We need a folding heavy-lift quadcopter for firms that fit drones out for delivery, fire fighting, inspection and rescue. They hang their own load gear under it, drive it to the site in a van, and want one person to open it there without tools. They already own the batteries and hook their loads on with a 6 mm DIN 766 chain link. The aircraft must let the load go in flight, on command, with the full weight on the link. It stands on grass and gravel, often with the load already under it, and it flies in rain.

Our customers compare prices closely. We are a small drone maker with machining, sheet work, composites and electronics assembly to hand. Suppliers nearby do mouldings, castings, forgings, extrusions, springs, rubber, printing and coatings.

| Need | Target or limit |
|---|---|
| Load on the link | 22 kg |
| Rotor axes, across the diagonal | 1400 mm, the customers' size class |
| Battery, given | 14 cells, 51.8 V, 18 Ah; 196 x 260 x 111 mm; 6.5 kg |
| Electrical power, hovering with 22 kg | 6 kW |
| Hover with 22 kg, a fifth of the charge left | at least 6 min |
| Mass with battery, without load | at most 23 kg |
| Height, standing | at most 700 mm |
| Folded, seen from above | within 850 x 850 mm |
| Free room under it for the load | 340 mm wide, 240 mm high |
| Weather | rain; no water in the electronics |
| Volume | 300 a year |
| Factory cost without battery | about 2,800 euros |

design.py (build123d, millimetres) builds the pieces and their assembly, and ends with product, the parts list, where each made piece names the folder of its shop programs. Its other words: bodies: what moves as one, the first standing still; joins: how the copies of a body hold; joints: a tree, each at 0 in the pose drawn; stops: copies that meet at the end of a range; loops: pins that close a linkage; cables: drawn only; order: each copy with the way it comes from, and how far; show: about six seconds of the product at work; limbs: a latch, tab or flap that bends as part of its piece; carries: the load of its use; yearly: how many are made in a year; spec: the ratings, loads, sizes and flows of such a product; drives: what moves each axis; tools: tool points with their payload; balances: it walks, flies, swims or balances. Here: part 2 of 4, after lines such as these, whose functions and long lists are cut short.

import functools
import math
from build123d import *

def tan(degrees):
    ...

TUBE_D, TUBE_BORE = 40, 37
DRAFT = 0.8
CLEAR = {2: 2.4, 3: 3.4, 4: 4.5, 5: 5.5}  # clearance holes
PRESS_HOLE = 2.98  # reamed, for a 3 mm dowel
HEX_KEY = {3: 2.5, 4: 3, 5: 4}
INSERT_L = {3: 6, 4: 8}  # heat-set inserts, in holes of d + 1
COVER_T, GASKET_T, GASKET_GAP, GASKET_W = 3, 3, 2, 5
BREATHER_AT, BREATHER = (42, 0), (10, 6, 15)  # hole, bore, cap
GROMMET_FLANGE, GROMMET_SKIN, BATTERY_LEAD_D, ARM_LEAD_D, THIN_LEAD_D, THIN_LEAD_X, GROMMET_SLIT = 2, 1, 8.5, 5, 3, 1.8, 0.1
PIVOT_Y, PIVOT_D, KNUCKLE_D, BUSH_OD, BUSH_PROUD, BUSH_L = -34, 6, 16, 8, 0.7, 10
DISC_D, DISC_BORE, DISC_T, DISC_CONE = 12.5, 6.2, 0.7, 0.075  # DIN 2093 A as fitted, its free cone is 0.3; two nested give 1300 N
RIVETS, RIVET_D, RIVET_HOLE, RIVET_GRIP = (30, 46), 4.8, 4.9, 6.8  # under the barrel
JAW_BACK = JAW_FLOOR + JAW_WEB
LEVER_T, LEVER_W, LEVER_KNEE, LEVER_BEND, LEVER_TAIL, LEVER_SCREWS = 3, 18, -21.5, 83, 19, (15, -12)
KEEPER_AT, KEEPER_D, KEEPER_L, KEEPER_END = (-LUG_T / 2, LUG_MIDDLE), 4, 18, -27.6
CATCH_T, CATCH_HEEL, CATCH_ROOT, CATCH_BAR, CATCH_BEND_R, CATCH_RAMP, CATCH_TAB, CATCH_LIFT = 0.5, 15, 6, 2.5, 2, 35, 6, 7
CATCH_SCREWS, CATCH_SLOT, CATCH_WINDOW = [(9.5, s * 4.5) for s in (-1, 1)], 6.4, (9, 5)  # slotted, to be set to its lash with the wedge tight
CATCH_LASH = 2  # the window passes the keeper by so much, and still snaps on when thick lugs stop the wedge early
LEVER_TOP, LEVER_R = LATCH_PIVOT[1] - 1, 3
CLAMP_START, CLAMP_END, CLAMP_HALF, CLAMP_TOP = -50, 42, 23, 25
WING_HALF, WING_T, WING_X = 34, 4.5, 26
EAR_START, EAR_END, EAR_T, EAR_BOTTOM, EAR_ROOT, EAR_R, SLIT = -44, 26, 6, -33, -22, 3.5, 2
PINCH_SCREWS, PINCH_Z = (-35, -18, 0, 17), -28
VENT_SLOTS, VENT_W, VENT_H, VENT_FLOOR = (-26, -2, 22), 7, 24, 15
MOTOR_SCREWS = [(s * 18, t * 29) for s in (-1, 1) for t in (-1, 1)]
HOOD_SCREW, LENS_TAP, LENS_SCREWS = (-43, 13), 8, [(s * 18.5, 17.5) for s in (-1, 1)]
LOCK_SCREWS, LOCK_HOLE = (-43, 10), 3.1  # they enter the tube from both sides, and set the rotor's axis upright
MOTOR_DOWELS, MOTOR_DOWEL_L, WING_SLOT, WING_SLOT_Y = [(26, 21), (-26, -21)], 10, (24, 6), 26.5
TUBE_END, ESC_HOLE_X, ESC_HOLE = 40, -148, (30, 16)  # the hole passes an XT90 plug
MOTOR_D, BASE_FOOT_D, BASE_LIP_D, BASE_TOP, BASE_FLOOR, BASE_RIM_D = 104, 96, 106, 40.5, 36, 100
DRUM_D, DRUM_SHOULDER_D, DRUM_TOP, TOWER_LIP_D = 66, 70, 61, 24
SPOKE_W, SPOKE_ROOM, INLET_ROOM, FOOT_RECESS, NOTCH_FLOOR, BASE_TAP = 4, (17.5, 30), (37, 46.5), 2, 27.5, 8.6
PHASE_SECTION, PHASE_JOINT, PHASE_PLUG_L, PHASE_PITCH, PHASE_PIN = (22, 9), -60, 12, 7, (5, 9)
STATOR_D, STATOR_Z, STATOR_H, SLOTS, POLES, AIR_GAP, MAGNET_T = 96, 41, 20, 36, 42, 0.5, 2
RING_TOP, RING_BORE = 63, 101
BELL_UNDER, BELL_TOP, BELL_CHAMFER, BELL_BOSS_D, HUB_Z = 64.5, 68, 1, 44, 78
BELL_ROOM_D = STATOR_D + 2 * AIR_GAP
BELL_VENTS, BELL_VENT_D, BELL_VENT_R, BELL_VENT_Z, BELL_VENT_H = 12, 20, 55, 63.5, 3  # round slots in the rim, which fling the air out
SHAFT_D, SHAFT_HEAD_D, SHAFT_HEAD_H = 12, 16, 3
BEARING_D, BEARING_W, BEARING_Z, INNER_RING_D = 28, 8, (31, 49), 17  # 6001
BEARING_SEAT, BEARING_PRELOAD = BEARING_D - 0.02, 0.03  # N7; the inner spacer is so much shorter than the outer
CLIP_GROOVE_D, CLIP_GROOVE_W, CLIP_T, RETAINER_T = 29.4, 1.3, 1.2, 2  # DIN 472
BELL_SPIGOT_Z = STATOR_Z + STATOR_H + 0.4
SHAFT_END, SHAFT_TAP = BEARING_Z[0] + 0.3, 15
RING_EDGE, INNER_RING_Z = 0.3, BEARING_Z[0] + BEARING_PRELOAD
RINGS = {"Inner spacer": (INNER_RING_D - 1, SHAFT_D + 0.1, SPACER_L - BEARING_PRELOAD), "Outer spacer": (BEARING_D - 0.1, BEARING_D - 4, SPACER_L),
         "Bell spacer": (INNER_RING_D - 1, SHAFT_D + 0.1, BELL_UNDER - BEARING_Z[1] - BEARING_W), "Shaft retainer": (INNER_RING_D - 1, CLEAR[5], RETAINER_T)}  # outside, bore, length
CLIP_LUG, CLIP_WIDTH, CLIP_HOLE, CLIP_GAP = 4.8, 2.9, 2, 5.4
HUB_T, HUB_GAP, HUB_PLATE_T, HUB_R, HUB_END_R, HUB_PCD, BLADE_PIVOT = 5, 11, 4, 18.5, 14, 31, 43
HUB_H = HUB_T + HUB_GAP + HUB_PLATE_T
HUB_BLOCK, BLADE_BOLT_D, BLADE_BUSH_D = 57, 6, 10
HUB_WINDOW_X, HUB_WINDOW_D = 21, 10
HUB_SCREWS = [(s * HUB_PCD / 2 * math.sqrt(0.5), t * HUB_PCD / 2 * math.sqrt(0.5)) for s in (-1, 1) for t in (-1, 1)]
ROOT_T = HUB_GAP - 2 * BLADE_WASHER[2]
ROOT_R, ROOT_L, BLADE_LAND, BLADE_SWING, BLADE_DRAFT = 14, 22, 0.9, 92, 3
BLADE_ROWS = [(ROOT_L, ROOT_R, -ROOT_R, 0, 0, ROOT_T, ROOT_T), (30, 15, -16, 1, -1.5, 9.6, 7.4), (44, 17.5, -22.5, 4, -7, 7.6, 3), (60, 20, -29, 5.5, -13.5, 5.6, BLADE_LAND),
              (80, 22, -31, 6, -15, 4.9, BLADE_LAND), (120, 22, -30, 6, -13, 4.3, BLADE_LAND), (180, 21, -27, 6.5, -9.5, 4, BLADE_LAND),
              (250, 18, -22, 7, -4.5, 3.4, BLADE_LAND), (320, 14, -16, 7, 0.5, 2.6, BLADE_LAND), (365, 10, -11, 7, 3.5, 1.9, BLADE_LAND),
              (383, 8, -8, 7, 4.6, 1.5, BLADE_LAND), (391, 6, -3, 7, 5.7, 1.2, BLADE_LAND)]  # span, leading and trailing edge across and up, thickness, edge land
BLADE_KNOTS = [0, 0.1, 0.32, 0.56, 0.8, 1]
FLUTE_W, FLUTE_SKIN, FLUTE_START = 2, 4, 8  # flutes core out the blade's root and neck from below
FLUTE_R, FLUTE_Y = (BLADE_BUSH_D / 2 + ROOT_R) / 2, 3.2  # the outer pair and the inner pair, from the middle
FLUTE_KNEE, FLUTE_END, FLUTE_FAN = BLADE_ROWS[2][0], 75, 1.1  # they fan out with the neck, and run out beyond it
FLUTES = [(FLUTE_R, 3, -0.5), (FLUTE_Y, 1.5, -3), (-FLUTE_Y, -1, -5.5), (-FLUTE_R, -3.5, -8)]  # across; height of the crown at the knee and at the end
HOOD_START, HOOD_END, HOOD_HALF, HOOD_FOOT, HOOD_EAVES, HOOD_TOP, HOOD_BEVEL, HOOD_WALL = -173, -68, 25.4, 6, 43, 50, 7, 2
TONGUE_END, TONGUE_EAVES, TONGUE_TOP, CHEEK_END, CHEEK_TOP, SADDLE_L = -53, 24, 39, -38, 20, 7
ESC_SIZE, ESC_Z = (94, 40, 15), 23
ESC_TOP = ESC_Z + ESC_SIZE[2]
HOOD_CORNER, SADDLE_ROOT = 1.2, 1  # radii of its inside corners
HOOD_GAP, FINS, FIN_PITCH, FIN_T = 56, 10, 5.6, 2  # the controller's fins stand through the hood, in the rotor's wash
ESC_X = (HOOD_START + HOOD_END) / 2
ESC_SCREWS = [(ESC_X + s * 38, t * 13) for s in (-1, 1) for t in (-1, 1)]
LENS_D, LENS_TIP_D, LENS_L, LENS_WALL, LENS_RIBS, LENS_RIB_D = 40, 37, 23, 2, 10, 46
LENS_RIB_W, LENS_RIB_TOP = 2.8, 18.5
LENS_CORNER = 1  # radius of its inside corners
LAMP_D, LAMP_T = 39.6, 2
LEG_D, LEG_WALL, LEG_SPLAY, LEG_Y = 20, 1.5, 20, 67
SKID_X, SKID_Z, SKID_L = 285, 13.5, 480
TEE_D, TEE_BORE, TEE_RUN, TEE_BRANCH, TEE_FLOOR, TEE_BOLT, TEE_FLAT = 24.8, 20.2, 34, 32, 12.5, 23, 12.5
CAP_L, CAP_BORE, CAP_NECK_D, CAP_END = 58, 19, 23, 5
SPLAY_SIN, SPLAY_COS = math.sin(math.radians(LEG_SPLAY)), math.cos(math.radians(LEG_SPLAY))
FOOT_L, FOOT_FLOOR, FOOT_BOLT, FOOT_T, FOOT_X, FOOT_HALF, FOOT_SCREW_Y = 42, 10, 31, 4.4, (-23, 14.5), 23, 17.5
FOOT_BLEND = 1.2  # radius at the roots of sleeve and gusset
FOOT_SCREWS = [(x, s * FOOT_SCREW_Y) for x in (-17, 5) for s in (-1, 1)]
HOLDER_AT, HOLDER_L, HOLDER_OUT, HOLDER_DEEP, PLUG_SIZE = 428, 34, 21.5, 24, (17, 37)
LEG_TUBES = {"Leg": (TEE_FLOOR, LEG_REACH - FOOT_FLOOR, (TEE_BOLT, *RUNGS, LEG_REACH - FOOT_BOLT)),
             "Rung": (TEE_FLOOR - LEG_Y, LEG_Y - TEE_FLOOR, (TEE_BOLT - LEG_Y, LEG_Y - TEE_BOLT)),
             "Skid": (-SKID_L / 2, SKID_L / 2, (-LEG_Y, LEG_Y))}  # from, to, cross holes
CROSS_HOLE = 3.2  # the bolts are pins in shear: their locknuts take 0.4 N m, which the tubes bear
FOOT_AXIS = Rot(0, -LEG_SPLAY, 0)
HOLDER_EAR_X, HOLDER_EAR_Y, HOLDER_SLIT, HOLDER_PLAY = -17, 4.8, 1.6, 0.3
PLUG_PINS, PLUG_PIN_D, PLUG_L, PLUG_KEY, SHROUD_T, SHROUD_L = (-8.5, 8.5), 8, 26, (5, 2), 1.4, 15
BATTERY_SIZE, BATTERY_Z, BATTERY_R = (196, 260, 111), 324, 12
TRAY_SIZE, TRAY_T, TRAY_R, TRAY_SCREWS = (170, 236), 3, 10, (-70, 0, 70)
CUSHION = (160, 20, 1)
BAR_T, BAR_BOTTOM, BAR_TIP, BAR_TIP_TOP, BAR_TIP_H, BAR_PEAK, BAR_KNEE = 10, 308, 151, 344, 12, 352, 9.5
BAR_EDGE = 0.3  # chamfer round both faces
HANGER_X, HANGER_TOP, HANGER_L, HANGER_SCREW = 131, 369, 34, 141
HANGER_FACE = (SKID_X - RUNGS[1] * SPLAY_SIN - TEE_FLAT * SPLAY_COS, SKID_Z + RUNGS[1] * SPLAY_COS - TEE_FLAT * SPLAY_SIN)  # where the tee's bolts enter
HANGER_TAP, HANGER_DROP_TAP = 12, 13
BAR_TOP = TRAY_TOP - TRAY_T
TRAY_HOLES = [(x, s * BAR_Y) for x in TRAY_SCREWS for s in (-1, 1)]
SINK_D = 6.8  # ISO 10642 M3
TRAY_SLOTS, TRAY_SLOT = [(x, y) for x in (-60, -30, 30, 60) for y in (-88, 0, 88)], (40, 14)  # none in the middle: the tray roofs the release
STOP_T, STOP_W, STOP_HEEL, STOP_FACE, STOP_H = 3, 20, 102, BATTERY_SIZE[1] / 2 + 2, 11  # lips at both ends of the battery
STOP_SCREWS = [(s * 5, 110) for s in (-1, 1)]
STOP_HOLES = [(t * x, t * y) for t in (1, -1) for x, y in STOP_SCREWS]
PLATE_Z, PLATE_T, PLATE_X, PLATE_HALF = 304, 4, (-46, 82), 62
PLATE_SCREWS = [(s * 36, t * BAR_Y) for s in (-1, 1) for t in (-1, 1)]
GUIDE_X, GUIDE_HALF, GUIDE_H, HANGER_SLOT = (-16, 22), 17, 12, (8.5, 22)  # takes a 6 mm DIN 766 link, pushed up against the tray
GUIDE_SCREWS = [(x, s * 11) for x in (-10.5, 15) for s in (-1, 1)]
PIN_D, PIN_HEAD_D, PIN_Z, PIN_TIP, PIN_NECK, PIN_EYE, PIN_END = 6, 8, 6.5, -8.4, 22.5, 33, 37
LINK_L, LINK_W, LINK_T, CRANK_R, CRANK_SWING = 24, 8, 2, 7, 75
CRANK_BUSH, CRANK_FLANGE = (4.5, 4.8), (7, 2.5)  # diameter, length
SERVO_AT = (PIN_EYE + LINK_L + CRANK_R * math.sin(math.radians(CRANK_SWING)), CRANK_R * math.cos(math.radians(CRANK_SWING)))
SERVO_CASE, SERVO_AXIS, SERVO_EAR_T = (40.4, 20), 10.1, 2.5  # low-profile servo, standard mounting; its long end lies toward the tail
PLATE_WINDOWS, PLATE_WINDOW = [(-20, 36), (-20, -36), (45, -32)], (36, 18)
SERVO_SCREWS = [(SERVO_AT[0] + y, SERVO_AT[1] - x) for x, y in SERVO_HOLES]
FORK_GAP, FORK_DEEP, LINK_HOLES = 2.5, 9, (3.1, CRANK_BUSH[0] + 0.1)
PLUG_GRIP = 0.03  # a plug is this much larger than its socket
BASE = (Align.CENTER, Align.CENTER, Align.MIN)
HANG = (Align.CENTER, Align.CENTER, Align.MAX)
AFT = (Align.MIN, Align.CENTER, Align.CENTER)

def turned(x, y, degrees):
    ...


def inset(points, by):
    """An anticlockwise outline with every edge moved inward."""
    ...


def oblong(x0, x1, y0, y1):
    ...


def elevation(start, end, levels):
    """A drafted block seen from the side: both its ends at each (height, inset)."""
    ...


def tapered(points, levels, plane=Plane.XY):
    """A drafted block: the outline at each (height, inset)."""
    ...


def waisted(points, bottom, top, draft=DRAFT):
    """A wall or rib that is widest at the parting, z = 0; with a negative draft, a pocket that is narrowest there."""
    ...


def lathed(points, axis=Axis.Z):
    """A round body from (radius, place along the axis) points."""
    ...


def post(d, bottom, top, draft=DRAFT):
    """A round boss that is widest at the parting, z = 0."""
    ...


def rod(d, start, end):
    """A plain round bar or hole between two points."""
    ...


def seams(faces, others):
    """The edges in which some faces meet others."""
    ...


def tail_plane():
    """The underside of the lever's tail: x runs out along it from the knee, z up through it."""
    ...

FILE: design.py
def make_latch_lever():
    bend = Vector(JAW_BACK + 2 * LEVER_T, LEVER_KNEE)
    out, along = Vector(*turned(-1, 0, LEVER_BEND)), Vector(*turned(0, -1, LEVER_BEND))
    with BuildPart() as lever:
        with BuildSketch(Plane.YZ):
            with BuildLine():
                Polyline((JAW_BACK, LEVER_KNEE), (JAW_BACK, LEVER_TOP), (JAW_BACK + LEVER_T, LEVER_TOP), (JAW_BACK + LEVER_T, LEVER_KNEE))
                Polyline(bend + out * LEVER_T, bend + out * LEVER_T + along * LEVER_TAIL, bend + out * 2 * LEVER_T + along * LEVER_TAIL, bend + out * 2 * LEVER_T)
                CenterArc(bend, LEVER_T, 180, LEVER_BEND)
                CenterArc(bend, 2 * LEVER_T, 180, LEVER_BEND)
            make_face()
        extrude(amount=LEVER_W / 2, both=True)
        fillet(lever.edges().filter_by(GeomType.LINE).filter_by(lambda e: abs(e.length - LEVER_T) < 0.01 and (e.center().Y > JAW_BACK + 10 or e.center().Z > LEVER_TOP - 1)), LEVER_R)
        add([rod(CLEAR[3], (0, JAW_BACK, z), (0, JAW_BACK + LEVER_T, z)) for z in LEVER_SCREWS], mode=Mode.SUBTRACT)
        add([tail_plane() * rod(3, (*p, 0), (*p, LEVER_T)) for p in CATCH_SCREWS], mode=Mode.SUBTRACT)
    return lever.part


def catch_edge():
    """Where, along the tail, the catch hooks behind the keeper."""
    tail = tail_plane()
    return (KEEPER_AT[1] - KEEPER_D / 2 - CATCH_LASH - tail.origin.Y) / tail.x_dir.Y


def catch_holes():
    with BuildSketch() as holes:
        with Locations(*CATCH_SCREWS):
            SlotOverall(CATCH_SLOT, CLEAR[3])
        with Locations((catch_edge() + CATCH_WINDOW[0] / 2, -KEEPER_AT[0])):
            RectangleRounded(*CATCH_WINDOW, 1)
    return holes.sketch


def make_safety_catch():
    """A leaf under the lever's tail. Its ramp rides over the keeper and its window snaps on; a finger pulls it down before the lever will open."""
    bend = Vector(catch_edge() - CATCH_BAR, -CATCH_T - CATCH_BEND_R)
    out, along = Vector(*turned(0, 1, CATCH_RAMP)), Vector(*turned(-CATCH_TAB, 0, CATCH_RAMP))
    radii = CATCH_BEND_R, CATCH_BEND_R + CATCH_T
    with BuildPart() as catch:
        with BuildSketch(Plane.XZ):
            with BuildLine():
                Polyline((bend.X, 0), (CATCH_HEEL, 0), (CATCH_HEEL, -CATCH_T), (bend.X, -CATCH_T))
                Polyline(bend + out * radii[0], bend + out * radii[0] + along, bend + out * radii[1] + along, bend + out * radii[1])
                for r in radii:
                    CenterArc(bend, r, 90, CATCH_RAMP)
            make_face()
        extrude(amount=LEVER_W / 2, both=True)
        fillet(catch.edges().filter_by(GeomType.LINE).filter_by(lambda e: abs(e.length - CATCH_T) < 0.01 and abs(e.center().X - bend.X) > CATCH_TAB / 2), LEVER_R)
        extrude(catch_holes(), amount=-CATCH_T, mode=Mode.SUBTRACT)
    return catch.part


# ---------------------------------------------------------------- pods and propellers

def clamp_section(slit=True):
    """The extruded section of the pod clamp (y, z): a slit ring with two ears, under a table for the motor."""
    with BuildSketch() as section:
        Circle(CLAMP_HALF)
        Polygon(*oblong(-CLAMP_HALF, CLAMP_HALF, 0, CLAMP_TOP), align=None)
        Polygon(*oblong(-WING_HALF, WING_HALF, CLAMP_TOP - WING_T, CLAMP_TOP), align=None)
        Polygon(*oblong(-SLIT / 2 - EAR_T, SLIT / 2 + EAR_T, EAR_BOTTOM, 0), align=None)
        fillet(section.vertices().group_by(Axis.Y)[0], 1.5)
        Circle(TUBE_D / 2, mode=Mode.SUBTRACT)
        if slit:
            Polygon(*oblong(-SLIT / 2, SLIT / 2, EAR_BOTTOM, 0), align=None, mode=Mode.SUBTRACT)
    return section.sketch


def table_outline():
    """What stays of the table's wings under the motor."""
    run = WING_X + WING_HALF - CLAMP_HALF
    side = [(CLAMP_START - 10, -CLAMP_HALF), (-run, -CLAMP_HALF), (-WING_X + 2, -WING_HALF - 2), (WING_X - 2, -WING_HALF - 2), (run, -CLAMP_HALF), (CLAMP_END + 10, -CLAMP_HALF)]
    with BuildSketch() as table:
        Polygon(*side, *[(x, -y) for x, y in reversed(side)], align=None)
        fillet(table.vertices().filter_by(lambda v: abs(abs(v.X) - run) < 0.01), 4.5)
    return table.sketch


def make_pod_clamp():
    with BuildPart() as clamp:
        with BuildSketch(Plane.YZ.offset(CLAMP_START)):
            add(clamp_section())
        extrude(amount=CLAMP_END - CLAMP_START)
        extrude(table_outline(), amount=50, both=True, mode=Mode.INTERSECT)
        with BuildSketch(Plane.XZ):  # the ears are shorter than the ring
            with Locations((EAR_START - 20, EAR_ROOT - 10), (EAR_END + 20, EAR_ROOT - 10)):
                RectangleRounded(40, 20, EAR_R)
        extrude(amount=SLIT / 2 + EAR_T + 1, both=True, mode=Mode.SUBTRACT)
        for plane in (Plane.XZ, Plane.ZX.rotated((0, 90, 0))):
            with BuildSketch(plane.offset(VENT_FLOOR)):
                with Locations(*[(x * plane.x_dir.X, 0) for x in VENT_SLOTS]):
                    SlotOverall(VENT_H, VENT_W, rotation=90)
            extrude(amount=20, mode=Mode.SUBTRACT)
        with BuildSketch(Plane.XY.offset(CLAMP_TOP)):  # air for the motor's spokes, and their drain
            with Locations((0, WING_SLOT_Y), (0, -WING_SLOT_Y)):
                SlotOverall(*WING_SLOT)
        extrude(amount=-WING_T, mode=Mode.SUBTRACT)
        add([rod(PRESS_HOLE, (*p, CLAMP_TOP - MOTOR_DOWEL_L / 2 - 0.5), (*p, CLAMP_TOP)) for p in MOTOR_DOWELS], mode=Mode.SUBTRACT)
        add([rod(3, (x, -CLAMP_HALF, 0), (x, CLAMP_HALF, 0)) for x in LOCK_SCREWS], mode=Mode.SUBTRACT)
        add([rod(CLEAR[4], (*p, CLAMP_TOP - WING_T), (*p, CLAMP_TOP)) for p in MOTOR_SCREWS], mode=Mode.SUBTRACT)
        add([rod(d, (x, 0, PINCH_Z), (x, y, PINCH_Z)) for x in PINCH_SCREWS for d, y in ((CLEAR[4], 10), (4, -10))], mode=Mode.SUBTRACT)
        add([rod(3, (HOOD_SCREW[0], s * 10, HOOD_SCREW[1]), (HOOD_SCREW[0], s * CLAMP_HALF, HOOD_SCREW[1])) for s in (-1, 1)], mode=Mode.SUBTRACT)
        add([rod(3, (CLAMP_END - LENS_TAP, *p), (CLAMP_END, *p)) for p in LENS_SCREWS], mode=Mode.SUBTRACT)
    return clamp.part


def base_profile():
    """The motor base as turned: outside from the foot up, then the bore from the top down (radius, z)."""
    groove, seat, recess = BEARING_Z[1] + BEARING_W + CLIP_T - CLIP_GROOVE_W, BEARING_SEAT / 2, CLAMP_TOP + FOOT_RECESS
    outside = [(BASE_FOOT_D / 2, CLAMP_TOP), (MOTOR_D / 2, CLAMP_TOP + 2), (MOTOR_D / 2, BASE_TOP - 1.2), (BASE_LIP_D / 2, BASE_TOP - 1.2), (BASE_LIP_D / 2, BASE_TOP), (DRUM_SHOULDER_D / 2, BASE_TOP),
               (DRUM_SHOULDER_D / 2, STATOR_Z), (DRUM_D / 2 - 0.03, STATOR_Z), (DRUM_D / 2 - 0.03, DRUM_TOP - 0.6), (DRUM_D / 2 - 0.6, DRUM_TOP)]
    bore = [(seat + 0.5, DRUM_TOP), (seat, DRUM_TOP - 0.5), (seat, groove + CLIP_GROOVE_W), (CLIP_GROOVE_D / 2, groove + CLIP_GROOVE_W), (CLIP_GROOVE_D / 2, groove),
            (seat, groove), (seat, BEARING_Z[0]), (TOWER_LIP_D / 2, BEARING_Z[0]), (TOWER_LIP_D / 2, recess), (SPOKE_ROOM[1] - 1, recess), (SPOKE_ROOM[1] - 1, CLAMP_TOP)]
    return outside, bore


def spoke_windows():
    with BuildSketch() as windows:
        Circle(SPOKE_ROOM[1])
        Circle(SPOKE_ROOM[0], mode=Mode.SUBTRACT)
        for a in (0, 60, 120):
            Rectangle(MOTOR_D, SPOKE_W, rotation=a, mode=Mode.SUBTRACT)
        fillet(windows.vertices(), 4.5)
    return windows.sketch


def air_inlets():
    """Windows under the windings, between the screw bosses; they reach past the clamp's table."""
    with BuildSketch() as inlets:
        Circle(INLET_ROOM[1])
        Circle(INLET_ROOM[0], mode=Mode.SUBTRACT)
        for x, y in MOTOR_SCREWS[2:]:
            Rectangle(MOTOR_D, 9, rotation=math.degrees(math.atan2(y, x)), mode=Mode.SUBTRACT)
        fillet(inlets.vertices(), 4.2)
    return inlets.sketch


def lead_notch():
    """The seat of the phase plug."""
    with BuildSketch() as notch:
        with Locations((-MOTOR_D / 2, 0)):
            RectangleRounded(24, PHASE_SECTION[0] + 0.1, 4.5)
    return notch.sketch


def make_motor_base():
    outside, bore = base_profile()
    with BuildPart() as base:
        add(lathed(outside + bore))
        with BuildSketch(Plane.XY.offset(BASE_FLOOR)):  # room for the windings
            Circle(BASE_RIM_D / 2)
            Circle(DRUM_SHOULDER_D / 2, mode=Mode.SUBTRACT)
        extrude(amount=STATOR_Z - BASE_FLOOR, mode=Mode.SUBTRACT)
        with BuildSketch(Plane.XY.offset(NOTCH_FLOOR)):
            add(lead_notch())
        extrude(amount=STATOR_Z - NOTCH_FLOOR, mode=Mode.SUBTRACT)
        extrude(air_inlets(), amount=BASE_FLOOR, mode=Mode.SUBTRACT)
        add([rod(3.02, (*p, CLAMP_TOP), (*p, CLAMP_TOP + MOTOR_DOWEL_L / 2 + 0.5)) for p in MOTOR_DOWELS], mode=Mode.SUBTRACT)
        extrude(spoke_windows(), amount=DRUM_TOP, mode=Mode.SUBTRACT)
        add([rod(4, (*p, CLAMP_TOP), (*p, CLAMP_TOP + BASE_TAP)) for p in MOTOR_SCREWS], mode=Mode.SUBTRACT)
    return base.part


def bell_profile():
    """The bell as turned (radius, z): the room under it, its spigot and rim, its top."""
    r, spigot, bore = MOTOR_D / 2, RING_BORE / 2 - 0.03, SHAFT_D / 2 - 0.015
    room = [(BELL_ROOM_D / 2, BELL_SPIGOT_Z), (BELL_ROOM_D / 2, BELL_UNDER), (bore, BELL_UNDER), (bore, HUB_Z - 0.5), (bore + 0.5, HUB_Z)]
    rim = [(spigot - 0.4, BELL_SPIGOT_Z), (spigot, BELL_SPIGOT_Z + 0.4), (spigot, RING_TOP), (r, RING_TOP)]
    top = [(BELL_BOSS_D / 2 - 0.5, HUB_Z), (BELL_BOSS_D / 2, HUB_Z - 0.5), (BELL_BOSS_D / 2, BELL_TOP), (r - BELL_CHAMFER, BELL_TOP), (r, BELL_TOP - BELL_CHAMFER)]
    return room, rim, top


def make_motor_bell():
    room, rim, top = bell_profile()
    with BuildPart() as bell:
        add(lathed(room + top + rim[::-1]))
        with BuildSketch(Plane.XY.offset(BELL_VENT_Z)):
            with PolarLocations(BELL_VENT_R, BELL_VENTS):
                Circle(BELL_VENT_D / 2)
        extrude(amount=BELL_VENT_H, mode=Mode.SUBTRACT)
        add([rod(4, (*p, BELL_UNDER), (*p, HUB_Z)) for p in HUB_SCREWS], mode=Mode.SUBTRACT)
    return bell.part


def shaft_profile():
    r, head, top = SHAFT_D / 2, SHAFT_HEAD_D / 2 - 0.02, HUB_Z + SHAFT_HEAD_H
    return [(r - 0.5, SHAFT_END), (r, SHAFT_END + 0.5), (r, HUB_Z), (head, HUB_Z), (head, top - 0.5), (head - 0.5, top)]

def make_motor_shaft():
    with BuildPart() as shaft:
        add(lathed([(0, SHAFT_END), *shaft_profile(), (0, HUB_Z + SHAFT_HEAD_H)]))
        add(rod(5, (0, 0, SHAFT_END), (0, 0, SHAFT_END + SHAFT_TAP)), mode=Mode.SUBTRACT)
    return shaft.part


def ring(d, bore, length, edge=0.0):
    with BuildPart() as piece:
        Cylinder(d / 2, length, align=BASE)
        if edge:
            chamfer(piece.edges().filter_by(GeomType.CIRCLE), edge)
        Hole(bore / 2)
    return piece.part


def make_inner_spacer():
    return ring(*RINGS["Inner spacer"], RING_EDGE)


def make_outer_spacer():
    return ring(*RINGS["Outer spacer"], RING_EDGE)


def make_bell_spacer():
    return ring(*RINGS["Bell spacer"], RING_EDGE)


def make_shaft_retainer():
    return ring(*RINGS["Shaft retainer"], RING_EDGE)


def hub_outline():
    """A lozenge: arcs round the centre and both blade pivots, joined by tangents."""
    a = math.degrees(math.acos((HUB_R - HUB_END_R) / BLADE_PIVOT))
    near, far = turned(HUB_R, 0, a), turned(HUB_END_R, 0, a)
    side = [(BLADE_PIVOT + far[0], far[1]), near, (-near[0], near[1]), (-BLADE_PIVOT - far[0], far[1])]
    with BuildSketch() as outline:
        Polygon(*side, *[(-x, -y) for x, y in side], align=None)
        Circle(HUB_R)
        with Locations((BLADE_PIVOT, 0), (-BLADE_PIVOT, 0)):
            Circle(HUB_END_R)
    return outline.sketch


def hub_block():
    """The block between the hub's plates; the blades' necks stop on its ends."""
    with BuildSketch() as block:
        add(hub_outline())
        Rectangle(HUB_BLOCK, 2 * HUB_R + 2, mode=Mode.INTERSECT)
    return block.sketch


def hub_holes(part):
    with BuildPart() as drilled:
        add(part)
        with Locations(*HUB_SCREWS):
            Hole(CLEAR[4] / 2)
        with Locations((BLADE_PIVOT, 0), (-BLADE_PIVOT, 0)):
            Hole(BLADE_BOLT_D / 2 + 0.01)
    return drilled.part


def make_hub():
    with BuildPart() as hub:
        extrude(hub_outline(), amount=HUB_T)
        extrude(hub_block(), amount=HUB_T + HUB_GAP)
        Hole(SHAFT_HEAD_D / 2 + 0.01)
        with Locations((HUB_WINDOW_X, 0), (-HUB_WINDOW_X, 0)):
            Hole(HUB_WINDOW_D / 2)
    return hub_holes(hub.part)


def make_hub_plate():
    with BuildPart() as plate:
        extrude(hub_outline(), amount=HUB_PLATE_T)
    return hub_holes(plate.part)


def blade_lines(row):
    """Points from leading to trailing edge of one station: on the camber line, and half the thickness there."""
    _, lead, trail, lead_z, trail_z, thick, land = row
    camber = 0.035 * (lead - trail) * (ROOT_T - land) / (ROOT_T - BLADE_LAND)
    shape = [(0, 0), (0.08, 0.62), (0.3, 1), (0.55, 0.82), (0.8, 0.42), (1, 0)]  # share of the chord, share of the thickness
    return [(lead + (trail - lead) * u, lead_z + (trail_z - lead_z) * u + camber * 4 * u * (1 - u), (land + (thick - land) * full) / 2) for u, full in shape]


def flute_section(y, crown, width):
    """A drafted groove with a round crown, open downward."""
    r, foot = width / 2, crown - ROOT_T
    flare = r + ROOT_T * tan(DRAFT)
    with BuildSketch() as groove:
        with BuildLine():
            ThreePointArc((y - r, crown - r), (y, crown), (y + r, crown - r))
            Polyline((y + r, crown - r), (y + flare, foot), (y - flare, foot), (y - r, crown - r))
        make_face()
    return groove.sketch


def blade_flutes(hand, grow=0):
    """Four flutes along the span, so that the ribs between them run unbroken. The outer two join round the bush; the inner two start beyond it, with round ends."""
    crown, width = ROOT_T / 2 - FLUTE_SKIN + grow, FLUTE_W + 2 * grow
    with BuildPart() as flutes:
        revolve(Plane.YZ * flute_section(FLUTE_R, crown, width), Axis.Z, 180)
        half = split(Plane.YZ * flute_section(0, crown, width), Plane.XZ, Keep.BOTTOM, mode=Mode.PRIVATE)
        nose = revolve(half, Axis.Z, 180, mode=Mode.PRIVATE)
        with Locations((FLUTE_START, FLUTE_Y), (FLUTE_START, -FLUTE_Y)):
            add(nose)
        for y, knee, end in FLUTES:
            stations = [(0 if abs(y) == FLUTE_R else FLUTE_START, y, crown), (ROOT_L, y, crown), (FLUTE_KNEE, FLUTE_FAN * y, knee + grow), (FLUTE_END, FLUTE_FAN * y, end + grow)]
            loft([Plane.YZ.offset(x) * flute_section(hand * across, z, width) for x, across, z in stations], ruled=True)
    return flutes.part


def blade(hand):
    """A folding blade about its pivot; with hand 1 the leading edge is at +y and the rotor turns anticlockwise. Its edges are crowned, for draft from the camber line."""
    face_r = ROOT_R - ROOT_T / 2 * tan(BLADE_DRAFT)
    with BuildSketch() as half:  # of the root's section
        with BuildLine():
            ThreePointArc((face_r, -ROOT_T / 2), (ROOT_R, 0), (face_r, ROOT_T / 2))
            Polyline((face_r, ROOT_T / 2), (0, ROOT_T / 2), (0, -ROOT_T / 2), (face_r, -ROOT_T / 2))
        make_face()
    with BuildPart() as wing:
        for row in BLADE_ROWS:
            lines, lean = blade_lines(row), row[-1] / 2 * tan(BLADE_DRAFT)
            skin_lines = [(y + by, z, half) for (y, z, half), by in zip(lines, (-lean, 0, 0, 0, 0, lean))]
            upper, lower = ([Vector(hand * y, z + side * half) for y, z, half in skin_lines] for side in (1, -1))
            with BuildSketch(Plane.YZ.offset(row[0])):
                with BuildLine():
                    add([Edge.make_spline(skin, parameters=BLADE_KNOTS) for skin in (upper, lower)])
                    for edge in (0, -1):
                        ThreePointArc(upper[edge], (hand * lines[edge][0], lines[edge][1]), lower[edge])
                make_face()
        loft()
        with BuildSketch(Plane.YZ):
            add(half.sketch)
            mirror(about=Plane.YZ)
        extrude(amount=ROOT_L)
        revolve(Plane.YZ * half.sketch, Axis.Z, 180)
        Hole(BLADE_BUSH_D / 2)  # the bush is moulded in
        add(blade_flutes(hand), mode=Mode.SUBTRACT)
    return wing.part


def make_blade_ccw():
    return blade(1)


def make_blade_cw():
    return blade(-1)


def hood_form(wall, past=0, corner=0):
    """The controller's hood as a solid, `wall` under its skin: a bevelled box with a gap across its top, and a low tongue to the motor. `corner` rounds its edges."""
    lean, foot = tan(1), HOOD_FOOT - wall
    levels = [(foot, wall), (HOOD_EAVES - 0.4 * wall, wall + (HOOD_EAVES - HOOD_FOOT) * lean), (HOOD_TOP - wall, HOOD_BEVEL + 0.45 * wall + 0.6)]  # height, inset
    gap = [(ESC_TOP, -wall), (HOOD_TOP + 1, -wall - 0.3)]
    half = HOOD_HALF - wall - 0.3
    side = [(half, foot), (half - 0.3, TONGUE_EAVES - 0.4 * wall), (half - 12 + 0.6 * wall, TONGUE_TOP - wall)]
    with BuildPart() as form:
        with BuildSketch(Plane.XZ):
            Polygon(*elevation(HOOD_START, HOOD_END, levels), align=None)
            Polygon(*elevation(ESC_X - HOOD_GAP / 2, ESC_X + HOOD_GAP / 2, gap), align=None, mode=Mode.SUBTRACT)
        extrude(amount=HOOD_HALF + 1, both=True)
        with BuildSketch(Plane.YZ):
            Polygon(*elevation(-HOOD_HALF, HOOD_HALF, levels), align=None)
        extrude(amount=HOOD_START - 1, mode=Mode.INTERSECT)
        if corner:
            fillet(form.edges().filter_by(lambda e: min(abs(e.center().Z - z) for z in (foot, ESC_TOP)) > 0.01), corner)
        with BuildSketch(Plane.YZ.offset(HOOD_END - 6)) as tongue:
            Polygon(*side, *[(-y, z) for y, z in reversed(side)], align=None)
            if corner:
                fillet(tongue.vertices().filter_by(lambda v: v.Y > HOOD_FOOT), corner)
        extrude(amount=TONGUE_END - HOOD_END + 6 + past)
    return form.part


def hood_boss():
    """A boss for one of the controller's screws; it flares into the roof."""
    roof = HOOD_TOP - HOOD_WALL - ESC_TOP
    with BuildPart() as boss:
        add(lathed([(0, 0), (3, 0), (3.15, roof), (3.25 + HOOD_CORNER, roof), (3.25 + HOOD_CORNER, roof + 0.3), (0, roof + 0.3)]))
        fillet(boss.edges().filter_by(GeomType.CIRCLE).group_by(Axis.Z)[1].sort_by(SortBy.RADIUS)[0], HOOD_CORNER)
    return boss.part


def make_controller_hood(drilled=True):
    with BuildPart() as hood:
        add(hood_form(0))
        end = hood.faces().filter_by(lambda f: f.normal_at().X > 0.99 and abs(f.center().X - HOOD_END) < 1)
        fillet(seams(end, hood.faces().filter_by(lambda f: f.center().X > HOOD_END and f.normal_at().Z > 0.3)), HOOD_CORNER)  # root of the tongue
        with BuildSketch(Plane.YZ.offset(HOOD_START + 1)):  # saddle for the cable tie
            with Locations((0, 1)):
                Circle(TUBE_D / 2 + 1)
            Polygon(*oblong(-30, 30, -30, HOOD_FOOT + 4), align=None, mode=Mode.SUBTRACT)
        extrude(amount=-SADDLE_L - 1)
        saddle = hood.faces().filter_by(GeomType.CYLINDER).filter_by(lambda f: f.center().X < HOOD_START)
        fillet(saddle.edges().sort_by(Axis.X)[-1], SADDLE_ROOT)
        add(hood_form(HOOD_WALL, 1, HOOD_CORNER), mode=Mode.SUBTRACT)
        with BuildSketch(Plane.YZ.offset(TONGUE_END - 2)):  # cheeks that are screwed to the clamp
            Polygon((CLAMP_HALF + 0.13, HOOD_FOOT), (HOOD_HALF - 0.3, HOOD_FOOT), (HOOD_HALF - 0.3 - 0.3 * (CHEEK_TOP - HOOD_FOOT) / (TONGUE_EAVES - HOOD_FOOT), CHEEK_TOP), (CLAMP_HALF - 0.01, CHEEK_TOP), align=None)
            mirror(about=Plane.YZ)
        extrude(amount=CHEEK_END - TONGUE_END + 2)
        add(rod(TUBE_D, (HOOD_START - SADDLE_L, 0, 0), (HOOD_START + 4, 0, 0)), mode=Mode.SUBTRACT)
        with Locations(*[(*p, ESC_TOP) for p in ESC_SCREWS]):
            add(hood_boss())
            Cone(1.25, 1.15, HOOD_TOP - HOOD_WALL - ESC_TOP, align=BASE, mode=Mode.SUBTRACT)
        if drilled:
            add(rod(CLEAR[3], (HOOD_SCREW[0], -30, HOOD_SCREW[1]), (HOOD_SCREW[0], 30, HOOD_SCREW[1])), mode=Mode.SUBTRACT)
    return hood.part


def lens_form(wall):
    return lathed([(0, -wall), (LENS_D / 2 - wall, -wall), (LENS_TIP_D / 2 - wall, LENS_L - 4 - 0.4 * wall), (LENS_TIP_D / 2 - 4 - 0.4 * wall, LENS_L - wall), (0, LENS_L - wall)])


def lens_bays():
    """The rooms between the ribs, round where they meet the cup and the flange."""
    reach, top = LENS_RIB_D / 2 + 2, LENS_RIB_TOP + 0.3
    with BuildPart() as bays:
        add(rod(2 * reach, (0, 0, LENS_WALL), (0, 0, top)))
        add(lens_form(0), mode=Mode.SUBTRACT)
        with BuildSketch(*[Plane.XZ.rotated((0, 0, k * 360 / LENS_RIBS)) for k in range(LENS_RIBS)]):
            Polygon(*elevation(-LENS_RIB_W / 2, LENS_RIB_W / 2, [(1, 0), (top + 1, 0.3)]), align=None)
        extrude(amount=reach + 1, mode=Mode.SUBTRACT)
        fillet(bays.edges().filter_by(lambda e: e.center().Z < top - 1 and math.hypot(e.center().X, e.center().Y) < reach - 1), LENS_CORNER)
    return bays.part


def make_lamp_lens():
    """A ribbed cup on z = 0; its x and y are the pod's y and z."""
    with BuildPart() as lens:
        with BuildSketch() as flange:
            Circle(LENS_RIB_D / 2 + 0.3)
            for x, y in LENS_SCREWS:
                SlotCenterPoint((x / 2, y / 2), (x, y), 8)
            with Locations(*LENS_SCREWS):
                Circle(CLEAR[3] / 2, mode=Mode.SUBTRACT)
        extrude(amount=LENS_WALL)
        add(lens_form(0))
        with BuildPart():  # the ribs are what the bays leave of a drum
            add(lathed([(0, 1), (LENS_RIB_D / 2, 1), (LENS_RIB_D / 2 - 0.3, LENS_RIB_TOP), (0, LENS_RIB_TOP)]))
            add(lens_bays(), mode=Mode.SUBTRACT)
        with BuildPart(mode=Mode.SUBTRACT) as room:
            add(lens_form(LENS_WALL))
            fillet(room.edges().filter_by(GeomType.CIRCLE).filter_by(lambda e: e.center().Z > 0), LENS_CORNER)
    return lens.part


def make_lamp_board():
    with BuildPart() as board:
        Cylinder(LAMP_D / 2, LAMP_T, align=BASE)
    return board.part


# ---------------------------------------------------------------- landing gear, tray and payload release


def leg_tube(start, end, holes):
    with BuildPart() as tube:
        with BuildSketch(Plane.XY.offset(start)):
            Circle(LEG_D / 2)
            Circle(LEG_D / 2 - LEG_WALL, mode=Mode.SUBTRACT)
        extrude(amount=end - start)
        add([rod(CROSS_HOLE, (-LEG_D, 0, z), (LEG_D, 0, z)) for z in holes], mode=Mode.SUBTRACT)
    return tube.part


def make_leg():
    return leg_tube(*LEG_TUBES["Leg"])


def make_rung():
    return leg_tube(*LEG_TUBES["Rung"])


def make_skid():
    return leg_tube(*LEG_TUBES["Skid"])


def tube_seat(start, end, d=TEE_BORE):
    """A seat for a leg tube along z, with a lead-in at its mouth, `end`."""
    way = math.copysign(1, end - start)
    return lathed([(0, start), (d / 2, start), (d / 2, end - way * 0.6), (d / 2 + 0.6, end), (0, end)])


def tee_throat():
    return lathed([(0, 0), (8.3, 0), (8.5, TEE_FLOOR), (0, TEE_FLOOR)])


def make_tee():
    """The run lies along x, the branch along z, both bolts along y."""
    with BuildPart() as tee:
        add(rod(TEE_D, (-TEE_RUN / 2, 0, 0), (TEE_RUN / 2, 0, 0)))
        Cylinder(TEE_D / 2 - 0.2, TEE_BRANCH, align=BASE)
        with Locations(*[Plane.XZ * Pos(0, z) for z in (0, TEE_BOLT)]):
            add(post(9, -TEE_FLAT, TEE_FLAT, 1.5))
        add([Rot(0, a, 0) * tube_seat(0, TEE_RUN / 2) for a in (90, -90)], mode=Mode.SUBTRACT)
        add([tube_seat(TEE_FLOOR, TEE_BRANCH), tee_throat()], mode=Mode.SUBTRACT)
        add([rod(CROSS_HOLE, (0, -20, z), (0, 20, z)) for z in (0, TEE_BOLT)], mode=Mode.SUBTRACT)
    return tee.part


def foot_bore():
    return FOOT_AXIS * (tube_seat(-FOOT_FLOOR, -FOOT_L) + lathed([(0, -FOOT_FLOOR), (8.5, -FOOT_FLOOR), (8.2, 8), (0, 8)]))


def make_leg_socket(drilled=True):
    """Its flange lies under z = 0; the leg leans out toward +x."""
    sleeve = FOOT_AXIS * rod(TEE_D, (0, 0, 6), (0, 0, -FOOT_L))
    with BuildPart() as socket:
        with BuildSketch(Plane.YZ):  # a plate with draft on its underside
            Polygon(*[(y, -FOOT_T + (abs(y) - FOOT_SCREW_Y) * tan(0.55)) for y in (-30, 0, 30)], (30, 0), (-30, 0), align=None)
        extrude(amount=30, both=True)
        add(sleeve)
        with Locations(Plane.XZ):  # gusset
            add(waisted([(FOOT_X[0] + 1, -1), (FOOT_X[0] + 1, -9), (-2, -28), (0, -1)], -2, 2, 3))
        barrel = socket.faces().filter_by(GeomType.CYLINDER)
        under = socket.faces().filter_by(lambda f: f.normal_at().Z < -0.99)
        cheeks = (socket.faces() - barrel).filter_by(lambda f: abs(f.normal_at().Y) > 0.99 and abs(f.center().Y) < TEE_D / 4)
        fillet(seams(under, barrel + cheeks) + seams(barrel, cheeks), FOOT_BLEND)
        with BuildPart(mode=Mode.SUBTRACT):  # trims the plate to the flange's outline
            Box(70, 70, 10, align=HANG)
            with BuildSketch() as flange:
                Polygon((FOOT_X[0] + 0.4, -FOOT_HALF), (FOOT_X[1] - 3, -FOOT_HALF), (FOOT_X[1], 0), (FOOT_X[1] - 3, FOOT_HALF), (FOOT_X[0] + 0.4, FOOT_HALF), (FOOT_X[0], 0), align=None)
                fillet(flange.vertices().filter_by(lambda v: abs(v.Y) > 1), 4)
            extrude(amount=-10, mode=Mode.SUBTRACT)
            add(sleeve, mode=Mode.SUBTRACT)
        with Locations(FOOT_AXIS * Plane.YZ.location * Pos(0, -FOOT_BOLT)):
            add(post(9, -TEE_FLAT, TEE_FLAT, 1.5))
        Box(60, 60, 20, align=BASE, mode=Mode.SUBTRACT)
        add(foot_bore(), mode=Mode.SUBTRACT)
        if drilled:
            add([rod(CLEAR[4], (*p, 0), (*p, -FOOT_T - 1)) for p in FOOT_SCREWS], mode=Mode.SUBTRACT)
            add(FOOT_AXIS * rod(CROSS_HOLE, (-TEE_FLAT, 0, -FOOT_BOLT), (TEE_FLAT, 0, -FOOT_BOLT)), mode=Mode.SUBTRACT)
    return socket.part


def make_skid_cap():
    """The skid ends at z = 0 inside it."""
    with BuildPart() as cap:
        add(lathed([(0, 0), (CAP_BORE / 2, 0), (CAP_BORE / 2, CAP_END + 1 - CAP_L), (CAP_BORE / 2 + 0.7, CAP_END - CAP_L), (CAP_NECK_D / 2, CAP_END - CAP_L), (CAP_NECK_D / 2 + 0.5, -30),
                    (SKID_Z, -20), (SKID_Z, CAP_END), (0, CAP_END)]))
        fillet(cap.edges().group_by(Axis.Z)[-1], 4)
    return cap.part


def make_plug_holder():
    """A pinch collar along z, with a frame at +x that holds the power socket along y."""
    with BuildPart() as holder:
        Cylinder(TEE_D / 2, HOLDER_L)
        with Locations(Plane.XZ):
            add(waisted(oblong(HOLDER_EAR_X - 4.5, -8, -5, 5), -HOLDER_EAR_Y, HOLDER_EAR_Y, 2))
            add(waisted(inset(plug_section(), -3), -HOLDER_DEEP / 2, HOLDER_DEEP / 2))
            add(tapered([(x + HOLDER_PLAY, y) for x, y in plug_section()], [(s * HOLDER_DEEP, -HOLDER_PLAY) for s in (-1, 1)]), mode=Mode.SUBTRACT)
        add([tube_seat(0, s * HOLDER_L / 2, LEG_D) for s in (-1, 1)], mode=Mode.SUBTRACT)
        with Locations((-20, 0)):
            Box(30, HOLDER_SLIT, HOLDER_L, mode=Mode.SUBTRACT)
        add(rod(CLEAR[3], (HOLDER_EAR_X, -10, 0), (HOLDER_EAR_X, 10, 0)), mode=Mode.SUBTRACT)
    return holder.part


def plug_section():
    """The section of the main plug's body; the large bevels at its lower end are its key."""
    w, h, (key, edge) = PLUG_SIZE[0] / 2, PLUG_SIZE[1] / 2, PLUG_KEY
    return [(HOLDER_OUT + x, y) for x, y in ((key - w, -h), (w - key, -h), (w, key - h), (w, h - edge), (w - edge, h), (edge - w, h), (-w, h - edge), (-w, key - h))]


def hanger_section():
    slope = [(HANGER_FACE[0] - (z - HANGER_FACE[1]) * tan(LEG_SPLAY), z) for z in (BAR_TIP_TOP, HANGER_TOP)]
    return [(HANGER_X, BAR_TIP_TOP), *slope, (HANGER_X + 4, HANGER_TOP), (HANGER_X, HANGER_TOP - 4)]


def make_hanger():
    with BuildPart() as hanger:
        with BuildSketch(Plane.XZ):
            Polygon(*hanger_section(), align=None)
        extrude(amount=HANGER_L / 2, both=True)
        for y in (-TEE_BOLT / 2, TEE_BOLT / 2):
            face = Vector(HANGER_FACE[0], y, HANGER_FACE[1])
            add(rod(3, face, face - Vector(SPLAY_COS, 0, SPLAY_SIN) * HANGER_TAP), mode=Mode.SUBTRACT)
        add(rod(4, (HANGER_SCREW, 0, BAR_TIP_TOP), (HANGER_SCREW, 0, BAR_TIP_TOP + HANGER_DROP_TAP)), mode=Mode.SUBTRACT)
    return hanger.part


def bar_outline():
    """A cradle under the tray, with a wing at each end (x, z)."""
    cheek, tip = BATTERY_SIZE[0] / 2 + 2, BAR_TIP_TOP - BAR_TIP_H
    side = [(-PLATE_X[0], PLATE_Z), (8 - PLATE_X[0], BAR_BOTTOM), (cheek - BAR_KNEE, BAR_BOTTOM), (cheek + 4.5, BAR_TOP + 2), (HANGER_SCREW - 6, tip), (BAR_TIP, tip), (BAR_TIP, BAR_TIP_TOP), (HANGER_X - 2, BAR_TIP_TOP),
            (cheek, BAR_PEAK), (cheek, BAR_TOP + BAR_KNEE), (cheek - BAR_KNEE, BAR_TOP)]
    with BuildSketch() as outline:
        Polygon(*side, *[(-x, z) for x, z in reversed(side)], align=None)
        fillet(outline.vertices(), 1.5)
    return outline.sketch


def make_cross_bar():
    with BuildPart() as bar:
        with BuildSketch(Plane.XZ):
            add(bar_outline())
        extrude(amount=BAR_T / 2, both=True)
        chamfer(bar.faces().filter_by(Plane.XZ).edges(), BAR_EDGE)
        holes = [(CLEAR[4], -HANGER_SCREW), (CLEAR[4], HANGER_SCREW), *[(3, x) for x in TRAY_SCREWS], *[(4, x) for x, _ in PLATE_SCREWS[::2]]]
        add([rod(d, (x, 0, PLATE_Z), (x, 0, BAR_PEAK)) for d, x in holes], mode=Mode.SUBTRACT)
    return bar.part


def make_battery_tray():
    with BuildPart() as tray:
        with BuildSketch():
            RectangleRounded(*TRAY_SIZE, TRAY_R)
            with Locations(*TRAY_SLOTS):
                SlotOverall(*TRAY_SLOT, rotation=90, mode=Mode.SUBTRACT)
        extrude(amount=TRAY_T)
        with Locations(*[(*p, TRAY_T) for p in TRAY_HOLES + STOP_HOLES]):
            CounterSinkHole(CLEAR[3] / 2, SINK_D / 2, counter_sink_angle=90)
    return tray.part


def make_battery_stop():
    """Its foot lies under z = 0, the tray's underside, and its lip stands up behind the battery's end."""
    with BuildPart() as stop:
        with BuildSketch(Plane.YZ) as side:
            Polygon((STOP_HEEL, 0), (STOP_HEEL, -STOP_T), (STOP_FACE + STOP_T, -STOP_T), (STOP_FACE + STOP_T, STOP_H), (STOP_FACE, STOP_H), (STOP_FACE, 0), align=None)
            fillet(side.vertices().filter_by(lambda v: abs(v.X - STOP_FACE) < 0.01 and v.Y < 1), STOP_T)
            fillet(side.vertices().filter_by(lambda v: v.X > STOP_FACE + 1 and v.Y < 0), 2 * STOP_T)
        extrude(amount=STOP_W / 2, both=True)
        with Locations(*STOP_SCREWS):
            Hole(1.5)
    return stop.part


def make_battery_pad():
    """Lies over a row of tray screws, and keeps the battery from sliding."""
    with BuildPart() as pad:
        with BuildSketch():
            RectangleRounded(*CUSHION[:2], 4)
        extrude(amount=CUSHION[2])
    return pad.part


def plate_outline():
    with BuildSketch() as outline:
        Polygon((PLATE_X[0], -PLATE_HALF), (-PLATE_X[0], -PLATE_HALF), (PLATE_X[1], -22), (PLATE_X[1], PLATE_HALF), (PLATE_X[0], PLATE_HALF), align=None)
        fillet(outline.vertices(), 6)
        RectangleRounded(*HANGER_SLOT, 3.2, mode=Mode.SUBTRACT)
        with Locations(*PLATE_WINDOWS):
            SlotOverall(*PLATE_WINDOW, mode=Mode.SUBTRACT)
        with Locations((SERVO_AT[0], SERVO_AT[1] - SERVO_AXIS + SERVO_CASE[0] / 2)):
            RectangleRounded(SERVO_CASE[1] + 0.6, SERVO_CASE[0] + 0.6, 1, mode=Mode.SUBTRACT)
    return outline.sketch


def make_payload_plate():
    with BuildPart() as plate:
        extrude(plate_outline(), amount=PLATE_T)
        for places, d in ((PLATE_SCREWS, CLEAR[4]), (GUIDE_SCREWS, CLEAR[3]), (SERVO_SCREWS, 3)):
            with Locations(*places):
                Hole(d / 2)
    return plate.part


def guide_outline():
    with BuildSketch() as outline:
        with Locations((sum(GUIDE_X) / 2, 0)):
            RectangleRounded(GUIDE_X[1] - GUIDE_X[0], 2 * GUIDE_HALF, 4)
        RectangleRounded(*HANGER_SLOT, 3.2, mode=Mode.SUBTRACT)
    return outline.sketch


def make_pin_guide():
    with BuildPart() as guide:
        extrude(guide_outline(), amount=GUIDE_H)
        with Locations(*GUIDE_SCREWS):
            Hole(1.5)
        add(rod(PIN_D + 0.02, (GUIDE_X[0], 0, PIN_Z), (GUIDE_X[1], 0, PIN_Z)), mode=Mode.SUBTRACT)
    return guide.part


def release_pin_profile():
    r = PIN_D / 2 - 0.03
    return [(r - 1.1, PIN_TIP), (r, PIN_TIP + 1.4), (r, PIN_NECK), (PIN_HEAD_D / 2, PIN_NECK), (PIN_HEAD_D / 2, PIN_END)]


def make_release_pin():
    with BuildPart() as pin:
        add(lathed([(0, PIN_TIP), *release_pin_profile(), (0, PIN_END)], Axis.X))
        with Locations((PIN_END - FORK_DEEP, 0)):
            Box(FORK_DEEP, 2 * PIN_HEAD_D, FORK_GAP, align=AFT, mode=Mode.SUBTRACT)
        with Locations((PIN_EYE, 0)):
            Hole(PRESS_HOLE / 2)
    return pin.part


def link_outline():
    with BuildSketch() as outline:
        SlotCenterToCenter(LINK_L, LINK_W)
    return outline.sketch


def make_release_link():
    with BuildPart() as link:
        extrude(link_outline(), amount=LINK_T)
        for s, d in zip((-1, 1), LINK_HOLES):
            with Locations((s * LINK_L / 2, 0)):
                Hole(d / 2)
    return link.part


def crank_bush_profile():
    (d, length), (flange, step) = CRANK_BUSH, CRANK_FLANGE
    return [(d / 2 - 0.2, length), (d / 2, length - 0.2), (d / 2, step), (flange / 2, step), (flange / 2, 0)]


def make_crank_bush():
    """Screwed to the servo's horn; the link runs on it, between its flange and the screw's head."""
    with BuildPart() as bush:
        add(lathed([(0, CRANK_BUSH[1]), *crank_bush_profile(), (0, 0)]))
        Hole(LINK_HOLES[0] / 2)
    return bush.part


# ---------------------------------------------------------------- bought parts


def screw(d, length, head, key):
    """A socket screw that bears on z = 0, from its head's (radius, z) points."""
    top = head[-1][1]
    with BuildPart() as bolt:
        add(lathed([(0, -length), (0.38 * d, -length), (d / 2, 0.12 * d - length), (d / 2, head[0][1]), *(p for p in head if p[0] != d / 2), (0, top)]))
        with BuildSketch(Plane.XY.offset(top)):
            RegularPolygon(key / 2, 6, major_radius=False)
        extrude(amount=-0.4 * d, mode=Mode.SUBTRACT)
    return bolt.part


@functools.cache
def make_cap_screw(d, length):
    r = 0.75 * d + 0.5
    return screw(d, length, [(r, 0), (r, 0.9 * d), (0.9 * r, d)], HEX_KEY[d])


@functools.cache
def make_button_screw(d, length):
    r = 0.95 * d
    return screw(d, length, [(r, 0), (r, 0.08 * d), (0.9 * r, 0.22 * d), (0.7 * r, 0.42 * d), (0.42 * r, 0.55 * d)], (d + 1) / 2)


def make_countersunk_screw(d, length):
    return screw(d, length, [(d / 2, -0.62 * d), (1.12 * d, 0)], (d + 1) / 2)


def make_tapping_screw(length):
    with BuildPart() as bolt:
        add(lathed([(0, -length), (0.3, -length), (1.45, 2.3 - length), (1.45, 0), (2.75, 0), (2.75, 1.4), (1.8, 2.4), (0, 2.4)]))
    return bolt.part


@functools.cache
def make_locknut(d):
    flats, metal, height = {3: (5.5, 2.4, 4), 4: (7, 3.2, 5), 5: (8, 4.7, 6.2)}[d]
    with BuildPart() as nut:
        with BuildSketch():
            RegularPolygon(flats / 2, 6, major_radius=False)
        extrude(amount=metal)
        Cylinder(0.46 * flats, height, align=BASE)
        Hole(d / 2)
    return nut.part


@functools.cache
def make_insert(d):
    with BuildPart() as insert:
        Cylinder(d / 2 + 0.5, INSERT_L[d], align=HANG)
        Hole(d / 2)
    return insert.part


def make_dowel(length, d=3):
    return lathed([(0, 0), (0.4 * d, 0), (d / 2, 0.1 * d), (d / 2, length - 0.1 * d), (0.4 * d, length), (0, length)])


def make_blind_rivet():
    """As set; the head bears on z = 0."""
    r, back = RIVET_D / 2, -RIVET_GRIP
    return lathed([(0, 0.6), (1.5, 0.6), (1.5, 1.6), (3.2, 1.3), (4.75, 0.6), (4.75, 0), (r, 0), (r, back), (3.5, back - 1.2), (3.3, back - 2.6), (r, back - RIVET_D), (0, back - RIVET_D)])


def make_disc_spring():
    return lathed([(DISC_D / 2, 0), (DISC_D / 2, DISC_T), (DISC_BORE / 2, DISC_T + DISC_CONE), (DISC_BORE / 2, DISC_CONE)])


def make_blade_bolt():
    """ISO 7379, 6 x 20, M5; the shoulder ends on z = 0."""
    grip = HUB_H
    with BuildPart() as bolt:
        add(lathed([(0, -9.5), (2, -9.5), (2.5, -9), (2.5, -2.4), (1.93, -2.4), (1.93, 0), (2.99, 0), (2.99, grip), (5, grip), (5, grip + 4.1), (4.6, grip + 4.5), (0, grip + 4.5)]))
        with BuildSketch(Plane.XY.offset(grip + 4.5)):
            RegularPolygon(1.5, 6, major_radius=False)
        extrude(amount=-2.4, mode=Mode.SUBTRACT)
    return bolt.part


def make_blade_bush():
    return ring(BLADE_BUSH_D, BLADE_BOLT_D + 0.03, ROOT_T)


def make_hinge_bush():
    """It stands a little proud of the knuckle, and centres the friction washer."""
    bore, r, end = PIVOT_D / 2 + 0.01, BUSH_OD / 2, BUSH_PROUD - BUSH_L
    return lathed([(bore, end), (r - 0.3, end), (r, end + 0.5), (r, BUSH_PROUD), (bore, BUSH_PROUD)])

def make_circlip():
    outer = CLIP_GROOVE_D / 2
    reach, across = outer - CLIP_LUG + CLIP_HOLE, CLIP_GAP / 2 + CLIP_HOLE
    turn = math.asin(across / reach)
    with BuildPart() as clip:
        with BuildSketch() as flat:
            Circle(outer + CLIP_WIDTH)
            with Locations((0, -0.2 * CLIP_WIDTH)):
                Circle(outer - 0.8 * CLIP_WIDTH, mode=Mode.SUBTRACT)
            with Locations(Rot(0, 0, math.degrees(turn)) * Pos(-CLIP_GAP / 4, -outer)):
                Rectangle(2 * CLIP_HOLE + CLIP_GAP / 2, 2 * CLIP_LUG)
            mirror(about=Plane.YZ)
            Circle(outer, mode=Mode.INTERSECT)
            Rectangle(CLIP_GAP, 2 * outer, align=(Align.CENTER, Align.MAX), mode=Mode.SUBTRACT)
            fillet(flat.vertices(), 0.2 * CLIP_WIDTH)
            with Locations(*[(s * across, -reach * math.cos(turn)) for s in (-1, 1)]):
                Circle(CLIP_HOLE / 2, mode=Mode.SUBTRACT)  # for the pliers
        extrude(amount=CLIP_T)
    return clip.part


def make_stator():
    """36 wound teeth on a laminated ring."""
    with BuildPart() as stator:
        with BuildSketch():
            Circle(STATOR_D / 2)
            Circle(DRUM_D / 2, mode=Mode.SUBTRACT)
            with PolarLocations(STATOR_D / 2, SLOTS, start_angle=180 / SLOTS):
                Rectangle(4, 1.8, mode=Mode.SUBTRACT)
        extrude(amount=STATOR_H)
        with BuildPart(mode=Mode.PRIVATE) as coil:
            with BuildSketch(Plane.YZ.offset(36.2)):
                with Locations((0, STATOR_H / 2)):
                    SlotOverall(STATOR_H + 5.4, 6, rotation=90)
            extrude(amount=9.4)
        with PolarLocations(0, SLOTS):
            add(coil.part)
    return stator.part


def make_magnet_ring():
    """A steel ring with 42 bonded magnets."""
    with BuildPart() as rotor:
        with BuildSketch():
            Circle(MOTOR_D / 2)
            Circle(RING_BORE / 2, mode=Mode.SUBTRACT)
        extrude(amount=RING_TOP - STATOR_Z)
        with BuildSketch():
            with PolarLocations(STATOR_D / 2 + AIR_GAP, POLES):
                Rectangle(MAGNET_T + 0.2, 6, align=(Align.MIN, Align.CENTER))
        extrude(amount=STATOR_H - 0.5)
    return rotor.part


def phase_block(start, end):
    return tapered(oblong(start, end, -PHASE_SECTION[0] / 2, PHASE_SECTION[0] / 2), [(NOTCH_FLOOR, 0), (NOTCH_FLOOR + PHASE_SECTION[1], 0)])


def phase_pins(d, length):
    z = NOTCH_FLOOR + PHASE_SECTION[1] / 2
    return [rod(d, (PHASE_JOINT, s * PHASE_PITCH, z), (PHASE_JOINT - length, s * PHASE_PITCH, z)) for s in (-1, 0, 1)]


def make_speed_controller():
    """A board potted under a finned heat plate, with the motor's socket on its nose; it lies as in the pod."""
    half, fin_top = ESC_SIZE[1] / 2, HOOD_TOP - 1
    with BuildPart() as controller:
        with BuildSketch(Plane.XY.offset(ESC_Z)):
            with Locations((ESC_X, 0)):
                RectangleRounded(*ESC_SIZE[:2], 3)
            with Locations(*ESC_SCREWS):
                Circle(1.6, mode=Mode.SUBTRACT)
        extrude(amount=ESC_SIZE[2])
        with BuildSketch(*[Plane.YZ.offset(ESC_X + (k - (FINS - 1) / 2) * FIN_PITCH) for k in range(FINS)]):
            Polygon((-half, ESC_TOP), (half, ESC_TOP), (half, fin_top - 2), (half - 2, fin_top), (2 - half, fin_top), (-half, fin_top - 2), align=None)
        extrude(amount=FIN_T / 2, both=True)
        add(phase_block(ESC_X + ESC_SIZE[0] / 2, PHASE_JOINT))
        add(phase_pins(PHASE_PIN[0], PHASE_PIN[1] + 1), mode=Mode.SUBTRACT)
    return controller.part


def make_phase_plug():
    """Bonded in the motor's base, it meets the controller's socket as the clamp slides home."""
    with BuildPart() as plug:
        add(phase_block(PHASE_JOINT, PHASE_JOINT + PHASE_PLUG_L))
        add(phase_pins(PHASE_PIN[0] + PLUG_GRIP, PHASE_PIN[1]))
    return plug.part


def make_cable_tie():
    with BuildPart() as tie:
        with BuildSketch(Plane.YZ):
            Circle(TUBE_D / 2 + 2.3)
            with Locations((0, -TUBE_D / 2 - 3.6)):
                Rectangle(8, 4.4)
            Circle(TUBE_D / 2 + 1, mode=Mode.SUBTRACT)
        extrude(amount=2.4, both=True)
    return tie.part


def make_grommet(hole, bore, flange, leads, panel=COVER_T, slit=True):
    """The panel lies under z = 0; a tapered lip snaps in behind it. Its skin is pierced a little smaller than each lead (x, y, diameter),
    and a slit joins these to the rim, so that it goes on after the plug has passed."""
    top, skin = GROMMET_FLANGE, GROMMET_FLANGE - GROMMET_SKIN
    with BuildPart() as grommet:
        add(lathed([(0, top), (flange / 2 - 0.8, top), (flange / 2, top - 0.8), (flange / 2, 0), (hole / 2, 0), (hole / 2, -panel), (hole / 2 + 0.8, -panel),
                    (hole / 2 - 0.6, -panel - 2.5), (bore / 2, -panel - 2.5), (bore / 2, skin), (0, skin)]))
        add([rod(0.9 * d, (x, y, skin), (x, y, top)) for x, y, d in leads], mode=Mode.SUBTRACT)
        if slit:
            stops = [Vector(x, y) for x, y, _ in leads] + [Vector(leads[-1][0], -flange)]
            with BuildSketch():
                for start, end in zip(stops, stops[1:]):
                    SlotCenterPoint((start + end) / 2, end, GROMMET_SLIT)
            extrude(amount=10, both=True, mode=Mode.SUBTRACT)
    return grommet.part


def make_breather():
    """A push-in vent with a membrane under its cap: the barometer's way to the open air. The panel lies under z = 0."""
    hole, bore, cap = BREATHER
    with BuildPart() as vent:
        add(lathed([(0, 4), (cap / 2 - 1, 4), (cap / 2, 3), (cap / 2, 0), (hole / 2, 0), (hole / 2, -COVER_T), (hole / 2 + 0.4, -COVER_T),
                    (hole / 2 - 0.6, -COVER_T - 2.5), (bore / 2, -COVER_T - 2.5), (bore / 2, 2.8), (0, 2.8)]))
        add([rod(1.5, (*turned(cap, 0, a), 2), (*turned(-cap, 0, a), 2)) for a in (0, 90)], mode=Mode.SUBTRACT)
    return vent.part


def make_tube_grommet():
    """An open grommet, as it lies bent in the wall of the arm tube; it keeps the leads off the carbon's edge."""
    with BuildPart() as grommet:
        for by, inner, outer in ((0.8, TUBE_BORE / 2 - 1.2, TUBE_BORE / 2), (0, TUBE_BORE / 2, TUBE_D / 2), (2.5, TUBE_D / 2, TUBE_D / 2 + 1.5)):
            with BuildPart():
                add(lathed(oblong(inner, outer, -ESC_HOLE[0], ESC_HOLE[0]), Axis.X))
                with BuildSketch():
                    SlotOverall(*[size + 2 * by for size in ESC_HOLE])
                extrude(amount=TUBE_D, mode=Mode.INTERSECT)
        with BuildSketch():
            SlotOverall(*[size - 3 for size in ESC_HOLE])
        extrude(amount=TUBE_D, mode=Mode.SUBTRACT)
    return grommet.part


def case(length, width, height, corner=4):
    with BuildPart() as box:
        with BuildSketch():
            RectangleRounded(length, width, corner)
        extrude(amount=height)
        chamfer(box.edges().group_by(Axis.Z)[-1], min(1, corner / 3))
    return box.part
